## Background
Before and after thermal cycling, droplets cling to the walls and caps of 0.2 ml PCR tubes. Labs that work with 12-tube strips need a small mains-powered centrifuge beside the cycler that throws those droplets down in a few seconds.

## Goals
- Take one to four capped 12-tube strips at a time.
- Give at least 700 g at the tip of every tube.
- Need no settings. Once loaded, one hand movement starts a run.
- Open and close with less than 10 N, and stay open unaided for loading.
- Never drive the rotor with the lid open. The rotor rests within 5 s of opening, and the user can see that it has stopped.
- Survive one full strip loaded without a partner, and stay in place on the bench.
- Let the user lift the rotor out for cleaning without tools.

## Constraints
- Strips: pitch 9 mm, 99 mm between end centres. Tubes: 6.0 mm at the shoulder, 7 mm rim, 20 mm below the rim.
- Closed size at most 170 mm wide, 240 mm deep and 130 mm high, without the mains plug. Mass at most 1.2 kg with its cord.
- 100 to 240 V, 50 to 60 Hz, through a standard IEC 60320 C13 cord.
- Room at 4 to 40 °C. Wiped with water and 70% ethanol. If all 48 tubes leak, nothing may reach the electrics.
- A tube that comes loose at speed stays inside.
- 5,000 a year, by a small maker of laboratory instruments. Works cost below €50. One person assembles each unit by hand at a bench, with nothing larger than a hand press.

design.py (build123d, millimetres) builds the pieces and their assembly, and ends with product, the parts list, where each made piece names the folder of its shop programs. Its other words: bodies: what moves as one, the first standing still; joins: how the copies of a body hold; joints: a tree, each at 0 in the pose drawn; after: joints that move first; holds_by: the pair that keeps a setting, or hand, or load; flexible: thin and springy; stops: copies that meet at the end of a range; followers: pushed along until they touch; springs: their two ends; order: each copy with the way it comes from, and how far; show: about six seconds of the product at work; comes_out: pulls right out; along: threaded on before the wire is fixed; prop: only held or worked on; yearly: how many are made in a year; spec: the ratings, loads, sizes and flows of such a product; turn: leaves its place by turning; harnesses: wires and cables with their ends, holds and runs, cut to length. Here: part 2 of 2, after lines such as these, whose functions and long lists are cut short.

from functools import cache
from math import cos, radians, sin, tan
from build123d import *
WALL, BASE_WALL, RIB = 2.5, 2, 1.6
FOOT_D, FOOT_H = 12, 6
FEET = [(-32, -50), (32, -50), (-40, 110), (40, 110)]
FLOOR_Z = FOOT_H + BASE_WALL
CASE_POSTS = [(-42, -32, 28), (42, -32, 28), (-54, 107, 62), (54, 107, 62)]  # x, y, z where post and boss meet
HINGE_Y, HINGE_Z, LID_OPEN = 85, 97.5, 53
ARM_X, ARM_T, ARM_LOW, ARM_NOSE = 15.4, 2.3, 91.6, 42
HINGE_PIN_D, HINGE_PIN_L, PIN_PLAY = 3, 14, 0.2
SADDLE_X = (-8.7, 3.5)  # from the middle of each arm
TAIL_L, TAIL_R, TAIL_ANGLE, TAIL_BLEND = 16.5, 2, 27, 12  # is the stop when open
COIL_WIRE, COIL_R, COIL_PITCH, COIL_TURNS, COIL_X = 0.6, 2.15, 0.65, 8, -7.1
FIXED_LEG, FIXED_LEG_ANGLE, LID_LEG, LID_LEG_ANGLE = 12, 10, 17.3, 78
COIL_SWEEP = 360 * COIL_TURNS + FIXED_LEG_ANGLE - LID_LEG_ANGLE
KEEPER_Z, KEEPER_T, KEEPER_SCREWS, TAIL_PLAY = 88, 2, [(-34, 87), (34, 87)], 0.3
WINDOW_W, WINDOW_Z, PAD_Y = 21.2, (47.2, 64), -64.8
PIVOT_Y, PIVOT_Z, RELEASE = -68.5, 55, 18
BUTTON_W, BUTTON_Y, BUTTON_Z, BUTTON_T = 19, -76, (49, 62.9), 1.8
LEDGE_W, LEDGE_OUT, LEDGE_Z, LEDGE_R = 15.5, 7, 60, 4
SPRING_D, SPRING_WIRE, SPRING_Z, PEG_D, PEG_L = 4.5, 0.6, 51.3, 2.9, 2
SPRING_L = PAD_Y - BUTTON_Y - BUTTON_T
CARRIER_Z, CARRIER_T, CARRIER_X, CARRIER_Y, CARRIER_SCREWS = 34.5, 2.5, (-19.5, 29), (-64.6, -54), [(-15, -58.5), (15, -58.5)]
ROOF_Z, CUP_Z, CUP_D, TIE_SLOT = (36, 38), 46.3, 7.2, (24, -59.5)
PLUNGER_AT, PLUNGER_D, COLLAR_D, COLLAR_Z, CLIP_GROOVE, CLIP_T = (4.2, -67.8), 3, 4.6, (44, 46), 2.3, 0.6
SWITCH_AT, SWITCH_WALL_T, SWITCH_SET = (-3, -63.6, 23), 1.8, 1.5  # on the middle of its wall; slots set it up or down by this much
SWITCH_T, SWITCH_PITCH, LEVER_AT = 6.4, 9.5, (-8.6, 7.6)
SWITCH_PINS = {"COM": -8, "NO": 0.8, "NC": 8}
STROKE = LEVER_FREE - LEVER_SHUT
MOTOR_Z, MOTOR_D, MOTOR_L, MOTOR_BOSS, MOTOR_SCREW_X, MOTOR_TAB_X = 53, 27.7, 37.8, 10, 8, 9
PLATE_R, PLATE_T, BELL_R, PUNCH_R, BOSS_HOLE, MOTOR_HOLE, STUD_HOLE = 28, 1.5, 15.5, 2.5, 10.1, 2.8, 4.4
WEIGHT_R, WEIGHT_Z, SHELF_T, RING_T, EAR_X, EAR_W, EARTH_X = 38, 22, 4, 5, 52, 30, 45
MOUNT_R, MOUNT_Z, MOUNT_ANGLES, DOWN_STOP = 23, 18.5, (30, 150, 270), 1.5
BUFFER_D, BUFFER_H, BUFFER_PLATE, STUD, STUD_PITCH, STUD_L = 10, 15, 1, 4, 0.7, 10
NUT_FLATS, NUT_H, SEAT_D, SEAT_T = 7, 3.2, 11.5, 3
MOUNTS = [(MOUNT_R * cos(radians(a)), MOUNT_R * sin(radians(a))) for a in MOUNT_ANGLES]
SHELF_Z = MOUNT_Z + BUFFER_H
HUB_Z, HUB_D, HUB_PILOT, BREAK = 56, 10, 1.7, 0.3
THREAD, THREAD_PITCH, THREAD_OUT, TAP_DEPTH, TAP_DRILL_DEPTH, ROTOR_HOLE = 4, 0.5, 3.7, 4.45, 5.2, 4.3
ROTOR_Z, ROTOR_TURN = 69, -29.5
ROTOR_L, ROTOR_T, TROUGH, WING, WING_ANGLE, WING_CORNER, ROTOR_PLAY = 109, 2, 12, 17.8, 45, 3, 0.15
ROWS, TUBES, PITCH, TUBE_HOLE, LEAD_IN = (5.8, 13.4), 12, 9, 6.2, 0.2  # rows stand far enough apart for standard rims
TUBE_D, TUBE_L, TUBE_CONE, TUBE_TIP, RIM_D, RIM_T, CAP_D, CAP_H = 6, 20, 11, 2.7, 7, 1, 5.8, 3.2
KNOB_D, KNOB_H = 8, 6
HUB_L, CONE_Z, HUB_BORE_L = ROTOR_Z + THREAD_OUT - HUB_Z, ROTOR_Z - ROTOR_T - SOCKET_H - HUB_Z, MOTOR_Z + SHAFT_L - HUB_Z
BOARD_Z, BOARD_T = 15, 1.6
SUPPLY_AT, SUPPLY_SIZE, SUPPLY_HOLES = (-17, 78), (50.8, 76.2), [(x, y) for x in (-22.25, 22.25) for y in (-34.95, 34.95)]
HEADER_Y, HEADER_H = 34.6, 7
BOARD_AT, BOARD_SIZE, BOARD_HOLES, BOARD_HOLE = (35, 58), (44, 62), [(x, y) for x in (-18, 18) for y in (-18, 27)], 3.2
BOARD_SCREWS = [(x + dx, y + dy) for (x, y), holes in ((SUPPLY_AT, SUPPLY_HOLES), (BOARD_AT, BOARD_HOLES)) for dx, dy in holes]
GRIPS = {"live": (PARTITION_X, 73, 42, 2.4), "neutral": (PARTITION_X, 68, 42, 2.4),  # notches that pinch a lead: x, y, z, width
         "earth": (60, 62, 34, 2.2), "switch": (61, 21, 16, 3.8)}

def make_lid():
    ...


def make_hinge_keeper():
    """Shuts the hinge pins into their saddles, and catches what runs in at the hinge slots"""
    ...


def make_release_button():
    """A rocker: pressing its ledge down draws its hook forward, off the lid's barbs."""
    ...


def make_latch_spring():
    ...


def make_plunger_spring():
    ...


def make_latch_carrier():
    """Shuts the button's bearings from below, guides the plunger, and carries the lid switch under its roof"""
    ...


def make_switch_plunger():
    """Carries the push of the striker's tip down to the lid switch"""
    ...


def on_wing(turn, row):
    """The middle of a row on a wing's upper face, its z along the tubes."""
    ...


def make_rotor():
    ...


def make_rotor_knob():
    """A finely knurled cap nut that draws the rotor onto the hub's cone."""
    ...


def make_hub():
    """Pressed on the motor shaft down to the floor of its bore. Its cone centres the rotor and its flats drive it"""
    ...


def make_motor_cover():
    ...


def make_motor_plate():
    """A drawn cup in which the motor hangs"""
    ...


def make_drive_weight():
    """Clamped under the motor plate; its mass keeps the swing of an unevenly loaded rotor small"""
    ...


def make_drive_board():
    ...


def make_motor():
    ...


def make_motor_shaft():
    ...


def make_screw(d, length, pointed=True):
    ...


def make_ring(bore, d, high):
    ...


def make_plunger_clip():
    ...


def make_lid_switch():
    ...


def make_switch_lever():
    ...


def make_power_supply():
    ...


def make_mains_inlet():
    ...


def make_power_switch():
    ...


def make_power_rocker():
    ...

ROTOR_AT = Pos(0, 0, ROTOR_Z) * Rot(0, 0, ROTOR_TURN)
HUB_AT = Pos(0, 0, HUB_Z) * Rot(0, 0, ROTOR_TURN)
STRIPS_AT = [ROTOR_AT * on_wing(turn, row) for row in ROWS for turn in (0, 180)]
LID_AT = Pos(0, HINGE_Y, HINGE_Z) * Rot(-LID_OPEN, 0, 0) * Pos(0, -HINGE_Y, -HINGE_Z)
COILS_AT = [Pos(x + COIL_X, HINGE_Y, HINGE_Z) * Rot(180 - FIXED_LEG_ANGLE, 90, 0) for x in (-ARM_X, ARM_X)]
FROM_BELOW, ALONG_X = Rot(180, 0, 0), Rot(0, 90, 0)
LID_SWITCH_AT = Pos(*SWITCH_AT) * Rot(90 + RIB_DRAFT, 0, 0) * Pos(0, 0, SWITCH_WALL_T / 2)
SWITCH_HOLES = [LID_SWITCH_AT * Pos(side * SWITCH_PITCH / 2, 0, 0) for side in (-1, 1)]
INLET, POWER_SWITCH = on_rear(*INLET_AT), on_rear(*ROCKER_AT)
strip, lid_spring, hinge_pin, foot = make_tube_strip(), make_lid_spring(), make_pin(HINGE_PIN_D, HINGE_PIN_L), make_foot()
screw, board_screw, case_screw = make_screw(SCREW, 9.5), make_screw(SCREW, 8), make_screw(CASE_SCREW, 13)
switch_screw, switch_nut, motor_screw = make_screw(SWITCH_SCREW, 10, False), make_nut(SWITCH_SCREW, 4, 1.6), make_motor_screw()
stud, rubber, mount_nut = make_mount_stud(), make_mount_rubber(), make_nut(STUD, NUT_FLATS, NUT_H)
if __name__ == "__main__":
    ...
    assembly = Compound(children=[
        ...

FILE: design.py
        LID_AT * make_lid(),  # Lid-1
        *[Pos(x + (sum(SADDLE_X) - HINGE_PIN_L) / 2, HINGE_Y, HINGE_Z) * ALONG_X * hinge_pin for x in (-ARM_X, ARM_X)],  # Hinge pin
        *[place * lid_spring for place in COILS_AT],  # Lid spring
        make_hinge_keeper(),  # Hinge keeper-1
        *[Pos(x, y, KEEPER_Z - KEEPER_T) * FROM_BELOW * screw for x, y in KEEPER_SCREWS],  # Keeper screw
        LID_SWITCH_AT * make_lid_switch(),  # Lid switch-1
        LID_SWITCH_AT * make_switch_lever(),  # Switch lever-1
        *[place * Pos(0, 0, -SWITCH_WALL_T) * FROM_BELOW * switch_screw for place in SWITCH_HOLES],  # Switch screw
        *[place * Pos(0, 0, SWITCH_T) * switch_nut for place in SWITCH_HOLES],  # Switch nut
        make_release_button(),  # Release button-1
        make_latch_carrier(),  # Latch carrier-1
        *[Pos(x, y, CARRIER_Z - CARRIER_T) * FROM_BELOW * screw for x, y in CARRIER_SCREWS],  # Carrier screw
        Pos(*PLUNGER_AT) * make_switch_plunger(),  # Switch plunger-1
        Pos(*PLUNGER_AT, ROOF_Z[1]) * make_plunger_spring(),  # Plunger spring-1
        Pos(*PLUNGER_AT, ROOF_Z[0] - CLIP_T) * Rot(0, 0, 90) * make_plunger_clip(),  # Plunger clip-1
        Pos(0, PAD_Y, SPRING_Z) * Rot(90, 0, 0) * make_latch_spring(),  # Latch spring-1
        ROTOR_AT * make_rotor(),  # Rotor-1
        ROTOR_AT * make_rotor_knob(),  # Rotor knob-1
        *[place * strip for place in STRIPS_AT],  # Tube strip
        HUB_AT * make_hub(),  # Hub-1
        make_motor_cover(),  # Motor cover-1
        Pos(0, 0, MOTOR_Z) * make_motor(),  # Motor-1
        Pos(0, 0, MOTOR_Z) * make_motor_shaft(),  # Motor shaft-1
        make_motor_plate(),  # Motor plate-1
        make_drive_weight(),  # Drive weight-1
        *[Pos(x, 0, MOTOR_Z + PLATE_T) * motor_screw for x in (-MOTOR_SCREW_X, MOTOR_SCREW_X)],  # Motor screw
        *[Pos(x, y, MOUNT_Z - SEAT_T - NUT_H) * mount_nut for x, y in MOUNTS],  # Base nut
        *[Pos(x, y, MOUNT_Z) * stud for x, y in MOUNTS],  # Mount lower stud
        *[Pos(x, y, MOUNT_Z) * rubber for x, y in MOUNTS],  # Mount rubber
        *[Pos(x, y, SHELF_Z) * FROM_BELOW * stud for x, y in MOUNTS],  # Mount upper stud
        *[Pos(x, y, SHELF_Z + SHELF_T + PLATE_T) * mount_nut for x, y in MOUNTS],  # Mount nut
        Pos(EARTH_X, 0, WEIGHT_Z + RING_T) * make_ring(4.1, 7.6, 0.9),  # Earth washer-1
        Pos(EARTH_X, 0, WEIGHT_Z + RING_T + 0.9) * make_screw(STUD, 8, False),  # Earth screw-1
        Pos(*BOARD_AT, BOARD_Z) * make_drive_board(),  # Drive board-1
        Pos(*SUPPLY_AT, BOARD_Z) * make_power_supply(),  # Power supply-1
        *[Pos(x, y, BOARD_Z + BOARD_T) * board_screw for x, y in BOARD_SCREWS],  # Board screw
        INLET * make_mains_inlet(),  # Mains inlet-1
        POWER_SWITCH * make_power_switch(),  # Power switch-1
        POWER_SWITCH * Pos(0, 0, 1) * Rot(0, -10, 0) * make_power_rocker(),  # Power rocker-1
        *[Pos(x, y, z - BASE_WALL) * FROM_BELOW * case_screw for x, y, z in CASE_POSTS],  # Case screw
        *[Pos(x, y, FOOT_H) * foot for x, y in FEET],  # Foot
    ])


def spot(place, *point):
    return list((place * Pos(*point)).position)


def way(place, *direction):
    return list((place * Pos(*direction)).position - place.position)


def copies(name, count):
    return [f"{name}-{k + 1}" for k in range(count)]


def put(what, direction, travel):
    return {"put": what if isinstance(what, list) else [what], "from": direction, "travel": travel}


def tab(on, place, width, *point):
    return {"on": on, "by": f"spade {width}", "at": spot(place, *point), "out": way(place, 0, 0, -1), "row": way(place, 0, 1, 0)}


def grip(name, along):
    return {name: {"by": "Base-1", "at": list(GRIPS[name][:3]), "along": along}}


def header(side):
    return {"on": "Power supply-1", "by": "JST VH 3" if side > 0 else "JST VH 2", "out": [0, 0, 1], "row": [1, 0, 0],
            "at": [SUPPLY_AT[0], SUPPLY_AT[1] + side * HEADER_Y, BOARD_Z + BOARD_T + HEADER_H]}


X, Y, ABOVE, BELOW = [1, 0, 0], [0, 1, 0], [0, 0, 1], [0, 0, -1]
STRIP_OUT, KNOB_OFF, ROTOR_OFF = 45, 360 * (THREAD_OUT + BREAK) / THREAD_PITCH, HUB_L - CONE_Z + BREAK
BEHIND = way(INLET, 0, 0, 1)
UNLOADED = {f"strip {k}": TUBE_L + 1 for k in (1, 2, 3, 4)}
MOTOR = "small brushed DC motor 385, 12 V, 9500 rpm"  # run near 7.8 V, anticlockwise from above, so that starting tightens the knob
MICROSWITCH = "subminiature microswitch with lever, 20 x 10, 5 A, solder, 0.5 N"
BUFFER = "rubber buffer mount 10 x 15 M4, two studs 10 mm, 40 Shore A, 11 N/mm"
ROCKER = "rectangular rocker switch 21 x 15, cut-out 19.2 x 13, 1-pole, 6 A, 3 N"

product = {
    "name": "PCR strip mini centrifuge",
    "yearly": 5000,
    "pieces": {
        "Base": {"folder": "base", "material": "ABS V0", "finish": "#a9b0b8 plastic"},
        "Housing": {"folder": "housing", "material": "ABS V0", "finish": "#e2e3e2 plastic"},
        "Lid": {"folder": "lid", "material": "PC", "finish": "clear"},
        "Lid spring": {"folder": "lid_spring", "material": "spring steel", "finish": "blackened steel", "flexible": True},
        "Hinge keeper": {"folder": "hinge_keeper", "material": "ABS V0", "finish": "#a9b0b8 plastic"},
        "Release button": {"folder": "release_button", "material": "acetal (POM)", "finish": "#e2e3e2 plastic"},
        "Latch spring": {"folder": "latch_spring", "material": "stainless steel 304", "finish": "stainless steel"},
        "Latch carrier": {"folder": "latch_carrier", "material": "ABS V0", "finish": "#a9b0b8 plastic"},
        "Switch plunger": {"folder": "switch_plunger", "material": "acetal (POM)", "finish": "black plastic"},
        "Plunger spring": {"folder": "plunger_spring", "material": "stainless steel 304", "finish": "stainless steel"},
        "Rotor": {"folder": "rotor", "material": "PC", "finish": "#5b9fdc plastic"},
        "Rotor knob": {"folder": "rotor_knob", "material": "aluminium 6061-T6", "finish": "#4a8fd4 anodised aluminium",
                       "threads": [{"male": False, "d": THREAD, "pitch": THREAD_PITCH, "from": [0, 0, 0], "to": [0, 0, TAP_DEPTH]}]},
        "Hub": {"folder": "hub", "material": "brass C360", "finish": "brass",
                "threads": [{"male": True, "d": THREAD, "pitch": THREAD_PITCH, "from": [0, 0, HUB_L], "to": [0, 0, HUB_L - THREAD_OUT - 1]}]},
        "Motor cover": {"folder": "motor_cover", "material": "rubber EPDM", "finish": "#1b1b2e rubber"},
        "Motor plate": {"folder": "motor_plate", "material": "galvanised steel DX51D", "finish": "zinc steel"},
        "Drive weight": {"folder": "drive_weight", "material": "sintered steel", "finish": "zinc steel"},
        "Drive board": {"folder": "drive_board", "material": "FR4", "finish": "green circuit board"},
        "Tube strip": {"bought": "PCR strip, 12 x 0.2 ml, capped", "material": "PP", "finish": "#dfe7ee translucent plastic", "grams": 2.4, "prop": True},
        "Motor": {"bought": MOTOR, "material": "steel", "finish": "zinc steel", "grams": 75,
                  "threads": [{"male": False, "d": 2.5, "pitch": 0.45, "from": [x, 0, 0], "to": [x, 0, -3]} for x in (-MOTOR_SCREW_X, MOTOR_SCREW_X)]},
        "Motor shaft": {"bought": MOTOR, "material": "steel", "finish": "steel", "grams": 0.5},
        "Lid switch": {"bought": MICROSWITCH, "material": "pbt", "finish": "black plastic", "grams": 1.6},
        "Switch lever": {"bought": MICROSWITCH, "material": "stainless steel 301", "finish": "stainless steel", "grams": 0.15},
        "Power switch": {"bought": ROCKER, "material": "pa66", "finish": "black plastic", "grams": 2.8},
        "Power rocker": {"bought": ROCKER, "material": "pa66", "finish": "black plastic", "grams": 0.9},
        "Power supply": {"bought": "open-frame switch-mode power supply 100-240 V AC to 12 V DC, 30 W", "material": "circuit board",
                         "finish": "green circuit board", "grams": 68},
        "Mains inlet": {"bought": "IEC appliance inlet C14, 10 A, with fuse, snap-in, 2 mm panel", "material": "pa6", "finish": "black plastic", "grams": 17},  # with a slow 1 A fuse, 5 x 20, in its drawer
        "Mount rubber": {"bought": BUFFER, "material": "rubber, 40 shore a", "finish": "black rubber", "grams": 1.1, "flexible": True},
        **{name: {"bought": BUFFER, "material": "zinc steel", "finish": "zinc steel", "grams": 1.5,
                  "threads": [{"male": True, "d": STUD, "pitch": STUD_PITCH, "from": [0, 0, 0], "to": [0, 0, -STUD_L]}]}
           for name in ("Mount lower stud", "Mount upper stud")},
        **{name: {"bought": "ISO4032 M4"} for name in ("Base nut", "Mount nut")},
        "Foot": {"bought": "FOOT 12x6"},
        "Hinge pin": {"bought": "ISO2338 3x14"},
        "Plunger clip": {"bought": "DIN6799 2.3"},
        "Motor screw": {"bought": "ISO7380 M2.5x4"},
        "Earth screw": {"bought": "ISO7045 M4x8"},
        "Earth washer": {"bought": "spring lock washer M4, DIN 127 B, 4.1 x 7.6 x 0.9", "material": "spring steel", "finish": "zinc steel", "grams": 0.2},
        "Case screw": {"bought": "TAPPING 3.5x13"},
        "Switch screw": {"bought": "ISO7045 M2x10"},
        "Switch nut": {"bought": "ISO4032 M2"},
        "Board screw": {"bought": "TAPPING 2.9x8"},
        **{name: {"bought": "TAPPING 2.9x9.5"} for name in ("Keeper screw", "Carrier screw")},
    },
    "bodies": {
        "case": ["Base-1"],
        "lid": ["Lid-1"],
        "button": ["Release button-1"],
        "plunger": ["Switch plunger-1", "Plunger clip-1"],
        "lever": ["Switch lever-1"],
        "rocker": ["Power rocker-1"],
        "spindle": ["Motor shaft-1", "Hub-1"],
        "knob": ["Rotor knob-1"],
        "rotor": ["Rotor-1"],
        **{f"strip {k}": [f"Tube strip-{k}"] for k in (1, 2, 3, 4)},
    },
    "joins": [
        *[[foot, "Base-1", "glue"] for foot in copies("Foot", 4)],
        ["Hub-1", "Motor shaft-1", "press"],
        *[[f"Base nut-{k}", f"Mount lower stud-{k}", "glue"] for k in (1, 2, 3)],  # thread locker
        *[[f"Mount nut-{k}", f"Mount upper stud-{k}", "glue"] for k in (1, 2, 3)],  # thread locker
        *[[f"Switch nut-{k}", f"Switch screw-{k}", "glue"] for k in (1, 2)],  # thread locker, once the switch is set against the latched lid
        *[[screw, "Motor-1", "glue"] for screw in copies("Motor screw", 2)],  # thread locker
        ["Motor cover-1", "Housing-1", "snap"],
        ["Mains inlet-1", "Base-1", "snap"],
        ["Power switch-1", "Base-1", "snap"],
    ],
    "joints": [
        {"name": "lid", "type": "hinge", "on": "case", "moves": "lid", "at": [0, HINGE_Y, HINGE_Z], "axis": X, "range": [0, LID_OPEN],
         "holds_by": ["Release button-1", "Lid-1"]},  # the latch holds it shut; its springs open it
        {"name": "release", "type": "hinge", "on": "case", "moves": "button", "at": [0, PIVOT_Y, PIVOT_Z], "axis": X, "range": [0, RELEASE]},
        {"name": "plunger", "type": "slide", "on": "case", "moves": "plunger", "at": [*PLUNGER_AT, ROOF_Z[1]], "axis": BELOW, "range": [0, STROKE]},
        {"name": "switch", "type": "hinge", "on": "case", "moves": "lever", "at": spot(LID_SWITCH_AT, *LEVER_AT, SWITCH_T / 2),
         "axis": way(LID_SWITCH_AT, 0, 0, -1), "range": [0, 10.5]},
        {"name": "power", "type": "hinge", "on": "case", "moves": "rocker", "at": spot(POWER_SWITCH, 0, 0, 1), "axis": way(POWER_SWITCH, 0, 1, 0),
         "range": [0, 20], "holds_by": ["Power rocker-1", "Power switch-1"]},
        {"name": "rotor", "type": "hinge", "on": "case", "moves": "spindle", "at": [0, 0, MOTOR_Z], "axis": ABOVE},
        {"name": "knob", "type": "screw", "on": "spindle", "moves": "knob", "at": [0, 0, ROTOR_Z], "axis": ABOVE, "pitch": THREAD_PITCH,
         "range": [0, KNOB_OFF], "comes_out": True, "after": UNLOADED, "holds_by": ["Rotor knob-1", "Rotor-1"]},
        {"name": "rotor lift", "type": "slide", "on": "spindle", "moves": "rotor", "at": [0, 0, ROTOR_Z], "axis": ABOVE,
         "range": [0, ROTOR_OFF], "comes_out": True, "after": {**UNLOADED, "knob": KNOB_OFF}, "holds_by": "hand"},
        *[{"name": f"strip {k}", "type": "slide", "on": "rotor", "moves": f"strip {k}", "at": spot(place, 0, 0, 0), "axis": way(place, 0, 0, 1),
           "range": [0, TUBE_L + 1], "comes_out": True} for k, place in enumerate(STRIPS_AT, 1)],
    ],
    "stops": [
        {"joint": "lid", "at": 0, "between": ["Lid-1", "Housing-1"]},
        {"joint": "lid", "at": LID_OPEN, "between": ["Lid-1", "Housing-1"]},
        {"joint": "release", "at": 0, "between": ["Release button-1", "Housing-1"]},
        {"joint": "release", "at": RELEASE, "between": ["Release button-1", "Housing-1"]},
        {"joint": "plunger", "at": 0, "between": ["Plunger clip-1", "Latch carrier-1"]},
        {"joint": "knob", "at": 0, "between": ["Rotor knob-1", "Rotor-1"]},
        {"joint": "rotor lift", "at": 0, "between": ["Rotor-1", "Hub-1"]},
        *[{"joint": f"strip {k}", "at": 0, "between": [f"Tube strip-{k}", "Rotor-1"]} for k in (1, 2, 3, 4)],
    ],
    "followers": [
        {"joint": "plunger", "between": ["Switch plunger-1", "Lid-1"], "toward": -1},
        {"joint": "switch", "between": ["Switch lever-1", "Switch plunger-1"], "toward": -1},
        {"joint": "release", "between": ["Release button-1", "Lid-1"], "toward": -1},
    ],
    "springs": [
        {"copy": "Latch spring-1", "from": ["case", [0, PAD_Y, SPRING_Z]], "to": ["button", [0, PAD_Y - SPRING_L, SPRING_Z]]},
        {"copy": "Plunger spring-1", "from": ["case", [*PLUNGER_AT, ROOF_Z[1]]], "to": ["plunger", [*PLUNGER_AT, COLLAR_Z[0]]]},
        *[{"copy": f"Lid spring-{k}", "from": ["case", spot(place, COIL_R, -FIXED_LEG, 0)],
           "to": ["lid", spot(place * Rot(0, 0, COIL_SWEEP), COIL_R, LID_LEG, COIL_PITCH * COIL_SWEEP / 360)]} for k, place in enumerate(COILS_AT, 1)],
    ],
    "harnesses": [
        {"name": "Live lead", "after": "Power switch-1",
         "ends": {"inlet": tab("Mains inlet-1", INLET, 6.3, 7, 3, -27), "rocker": tab("Power switch-1", POWER_SWITCH, 4.8, 0, 0, -15)},
         "holds": grip("live", X),
         "runs": [{"via": ["inlet", 17, "live", 46, "rocker"], "cover": "sleeve"}],
         "wires": [["L", "inlet.1", "rocker.1", "0.5 mm2 brown", 0.3]]},
        {"name": "Mains pair", "after": "Power switch-1",
         "ends": {"inlet": tab("Mains inlet-1", INLET, 6.3, -7, 3, -27), "rocker": tab("Power switch-1", POWER_SWITCH, 4.8, 7, 0, -15), "supply": header(1)},
         "holds": grip("neutral", X),
         "runs": [{"via": ["supply", 68, [-38, 104, 38], [-40, 88, 47], "rocker"], "cover": "sleeve"},
                  {"via": ["supply", 67, [0, 98, 42], "neutral", 33, "inlet"], "cover": "sleeve"}],
         "wires": [["L switched", "rocker.1", "supply.1", "0.5 mm2 brown", 0.3], ["N", "inlet.1", "supply.3", "0.5 mm2 blue", 0.3]]},
        {"name": "Earth lead", "after": "Power switch-1",
         "ends": {"inlet": tab("Mains inlet-1", INLET, 6.3, 0, 7, -27),
                  "stud": {"on": "Earth screw-1", "by": "ring M4", "at": [EARTH_X, 0, WEIGHT_Z + RING_T], "out": [0.5, 0.87, 0], "row": ABOVE}},
         "holds": grip("earth", Y),
         "runs": [["inlet", 45, "earth", 60, "stud"]],
         "wires": [["PE", "inlet.1", "stud.1", "0.75 mm2 green-yellow"]]},
        {"name": "Supply lead", "after": "Power switch-1",
         "ends": {"supply": header(-1), "board": {"board": "Drive board-1", "ref": "J1"}},
         "runs": [["supply", 47, [0, 50, 36], "board"]],
         "wires": [["+12V", "supply.1", "board.1", "AWG22 red", 0.6], ["GND", "supply.2", "board.2", "AWG22 black", 0.6]]},
        {"name": "Motor lead", "after": "Power switch-1",  # soldered to the motor before the drive goes in
         "ends": {"motor": {"on": "Motor-1", "by": "solder", "at": [0, 1.4, MOTOR_Z - MOTOR_L - 3.5], "out": [0, 1, 0], "row": X, "pitch": 2 * MOTOR_TAB_X},
                  "board": {"board": "Drive board-1", "ref": "J3"}},
         "holds": {"relief": {"by": "glue", "on": "Base-1", "at": [22, 23.5, FLOOR_Z + 1.8], "along": X}},
         "runs": [["motor", 35, "relief", 40, [42, 22, 20], "board"]],
         "wires": [["MOTOR", "motor.1", "board.1", "AWG22 red", 0.7], ["GND", "motor.2", "board.2", "AWG22 black", 0.7]]},
        {"name": "Lid switch lead", "after": "Power switch-1",  # soldered and tied to the loose carrier, and plugged in with the top beside the base
         "ends": {"lugs": {"on": "Lid switch-1", "by": "solder", "at": spot(LID_SWITCH_AT, 0, -7.5, 1.6), "out": Y,
                           "pins": {pin: spot(LID_SWITCH_AT, x, -7.5, 1.6) for pin, x in SWITCH_PINS.items()}},
                  "board": {"board": "Drive board-1", "ref": "J2"}},
         "holds": {**grip("switch", Y), "tie": {"tie": "Latch carrier-1", "at": [TIE_SLOT[0], TIE_SLOT[1] + 3.2, CARRIER_Z - CARRIER_T - 2.2], "along": X}},
         "runs": [["lugs", 40, "tie"], {"via": ["tie", 155, [48, -50, 22], [25, -46, 12], [58, -30, 12], "switch", 36, "board"], "cover": "sleeve"}],
         "wires": [["RUN", "board.2", "lugs.NO", "AWG22 red", 0.7], ["MOTOR", "board.3", "lugs.COM", "AWG22 white", 0.7],
                   ["GND", "board.1", "lugs.NC", "AWG22 black", 0.1]]},
    ],
    "order": [
        {"put": ["Base-1"]},
        put(copies("Base nut", 3), BELOW, 15),
        *[put([f"Mount {part}-{k}" for part in ("lower stud", "rubber", "upper stud")], ABOVE, 15) for k in (1, 2, 3)],
        put(["Power supply-1", "Drive board-1"], ABOVE, 60),
        put(copies("Board screw", 8), ABOVE, 60),
        put("Drive weight-1", ABOVE, 40),
        {"group": "drive", "steps": [
            {"put": ["Motor-1", "Motor shaft-1"]},
            put("Hub-1", ABOVE, 15),  # the press bears on the shaft's lower end
            put("Motor plate-1", ABOVE, 60),
            put(copies("Motor screw", 2), ABOVE, 25)]},
        put("@drive", ABOVE, 60),
        put(copies("Mount nut", 3), ABOVE, 40),
        put("Earth washer-1", ABOVE, 15),
        put("Earth screw-1", ABOVE, 15),
        put("Mains inlet-1", BEHIND, 40),
        put(["Power switch-1", "Power rocker-1"], BEHIND, 30),
        {"group": "interlock", "steps": [
            {"put": ["Latch carrier-1"]},
            put("Plunger spring-1", ABOVE, 20),
            put("Switch plunger-1", ABOVE, 25),
            put("Plunger clip-1", [0, -1, 0], 10),
            put(["Lid switch-1", "Switch lever-1"], way(LID_SWITCH_AT, 0, 0, 1), 15),
            put(copies("Switch screw", 2), way(LID_SWITCH_AT, 0, 0, -1), 15),
            put(copies("Switch nut", 2), way(LID_SWITCH_AT, 0, 0, 1), 10)]},
        {"group": "top", "steps": [
            {"put": ["Housing-1"]},
            put("Latch spring-1", [0, -1, 0], 20),
            {"put": ["Release button-1"], "path": [[0, 0, WINDOW_Z[0] - BUTTON_Z[0]], [0, -20, 0]]},  # in along the sill, then up into its bearings
            put("@interlock", BELOW, 50),
            put(copies("Carrier screw", 2), BELOW, 30),
            {**put("Lid-1", ABOVE, 40), "turn": {"at": [0, HINGE_Y, HINGE_Z], "axis": X, "angle": TAIL_ANGLE}},
            put(copies("Lid spring", 2), BELOW, 70),
            {"put": ["Hinge pin-1"], "path": [[13, 0, 0], [0, 0, -60]]},
            {"put": ["Hinge pin-2"], "path": [[-13, 0, 0], [0, 0, -60]]},
            put("Hinge keeper-1", BELOW, 50),
            put(copies("Keeper screw", 2), BELOW, 50),
            put("Motor cover-1", ABOVE, 50)]},
        put("@top", ABOVE, 70),
        put(copies("Case screw", 4), BELOW, 75),
        put(copies("Foot", 4), BELOW, 10),
        put("Rotor-1", ABOVE, 25),
        put("Rotor knob-1", ABOVE, 25),
        *[put(f"Tube strip-{k}", way(place, 0, 0, 1), STRIP_OUT) for k, place in enumerate(STRIPS_AT, 1)],
    ],
    "show": [
        {"move": {"power": 20}, "seconds": 0.3},
        {"move": {"lid": LID_OPEN}, "seconds": 1.3},
        {"move": {"rotor": 2160}, "seconds": 3},
        {"move": {"release": RELEASE}, "seconds": 0.4},
        {"move": {"lid": 0}, "seconds": 0.8},
        {"move": {"release": 0}, "seconds": 0.2},
    ],
    "spec": {
        "volts": 230, "watts": 15, "rpm": 5500, "rcf": 2000, "grams": 1000, "size": [146, 203, None],
        "mates": [["Rotor-1", "tube 0.2 hole"], ["Rotor-1", "pitch 9"]],
        "wetted": copies("Tube strip", 4), "meets": ["water", "ethanol"], "range_c": [4, 40],
        "acts": [
            {"act": "key press", "joint": "power", "from": 0, "to": 20, "grip": "Power rocker-1", "at": spot(POWER_SWITCH, 6.5, 0, 4.7),
             "hold": "Housing-1", "by": ["Power switch-1"], "curve": [[0, 0], [8, 3], [12, 0.5], [20, 3]], "source": "peak from the data sheet, shape estimated"},
            {"act": "lid latch", "joint": "lid", "from": 0, "to": LID_OPEN, "grip": "Lid-1", "at": spot(LID_AT, 0, -50, 93.2), "hold": "Base-1",
             "by": [*copies("Lid spring", 2), "Latch spring-1", "Plunger spring-1", ["Lid-1", "Release button-1"]],
             "curve": [[0, 0.1], [51.1, 0.1], [51.5, 7.5], [51.7, 4.5], [52.8, 7], [52.9, 2], [LID_OPEN, 2]], "source": "worked"},
            {"act": "press the release tab", "joint": "release", "from": 0, "to": RELEASE, "grip": "Release button-1",
             "at": [0, BUTTON_Y - LEDGE_OUT + 2, LEDGE_Z + BUTTON_T], "hold": "Base-1", "by": ["Latch spring-1"],
             "curve": [[0, 3.5], [RELEASE, 5]], "source": "worked"},
            {"act": "turn the rotor by hand", "joint": "rotor", "from": 0, "to": 180, "grip": "Rotor-1", "at": spot(ROTOR_AT, 0, 3 - ROTOR_L / 2, 0),
             "hold": "Base-1", "by": ["brush drag"], "curve": [[0, 2], [180, 2]], "source": "worked from the idle current"},
            {"act": "tube from hole", "joint": "strip 4", "from": 0, "to": TUBE_L + 1, "grip": "Tube strip-4", "at": spot(STRIPS_AT[3], 0, PITCH / 2, RIM_T + 1),
             "hold": "Rotor-1", "by": [["Tube strip-4", "Rotor-1"]], "curve": [[0, 0.03], [TUBE_L + 1, 0.02]], "source": "worked"},
            {"act": "undo the thumb screw", "joint": "knob", "from": 0, "to": KNOB_OFF, "grip": "Rotor knob-1", "at": [0, 0, ROTOR_Z + KNOB_H / 2],
             "hold": "Rotor-1", "by": [["Rotor knob-1", "Rotor-1"]], "curve": [[0, 80], [30, 2], [KNOB_OFF, 1]], "source": "worked"},
            {"act": "lift", "joint": "rotor lift", "from": 0, "to": ROTOR_OFF, "grip": "Rotor-1", "at": spot(ROTOR_AT * on_wing(0, WING), 0, 0, -1),
             "hold": "Base-1", "by": [["Rotor-1", "Hub-1"]], "curve": [[0, 0.2], [ROTOR_OFF, 0.2]], "source": "worked"},
        ],
    },
}
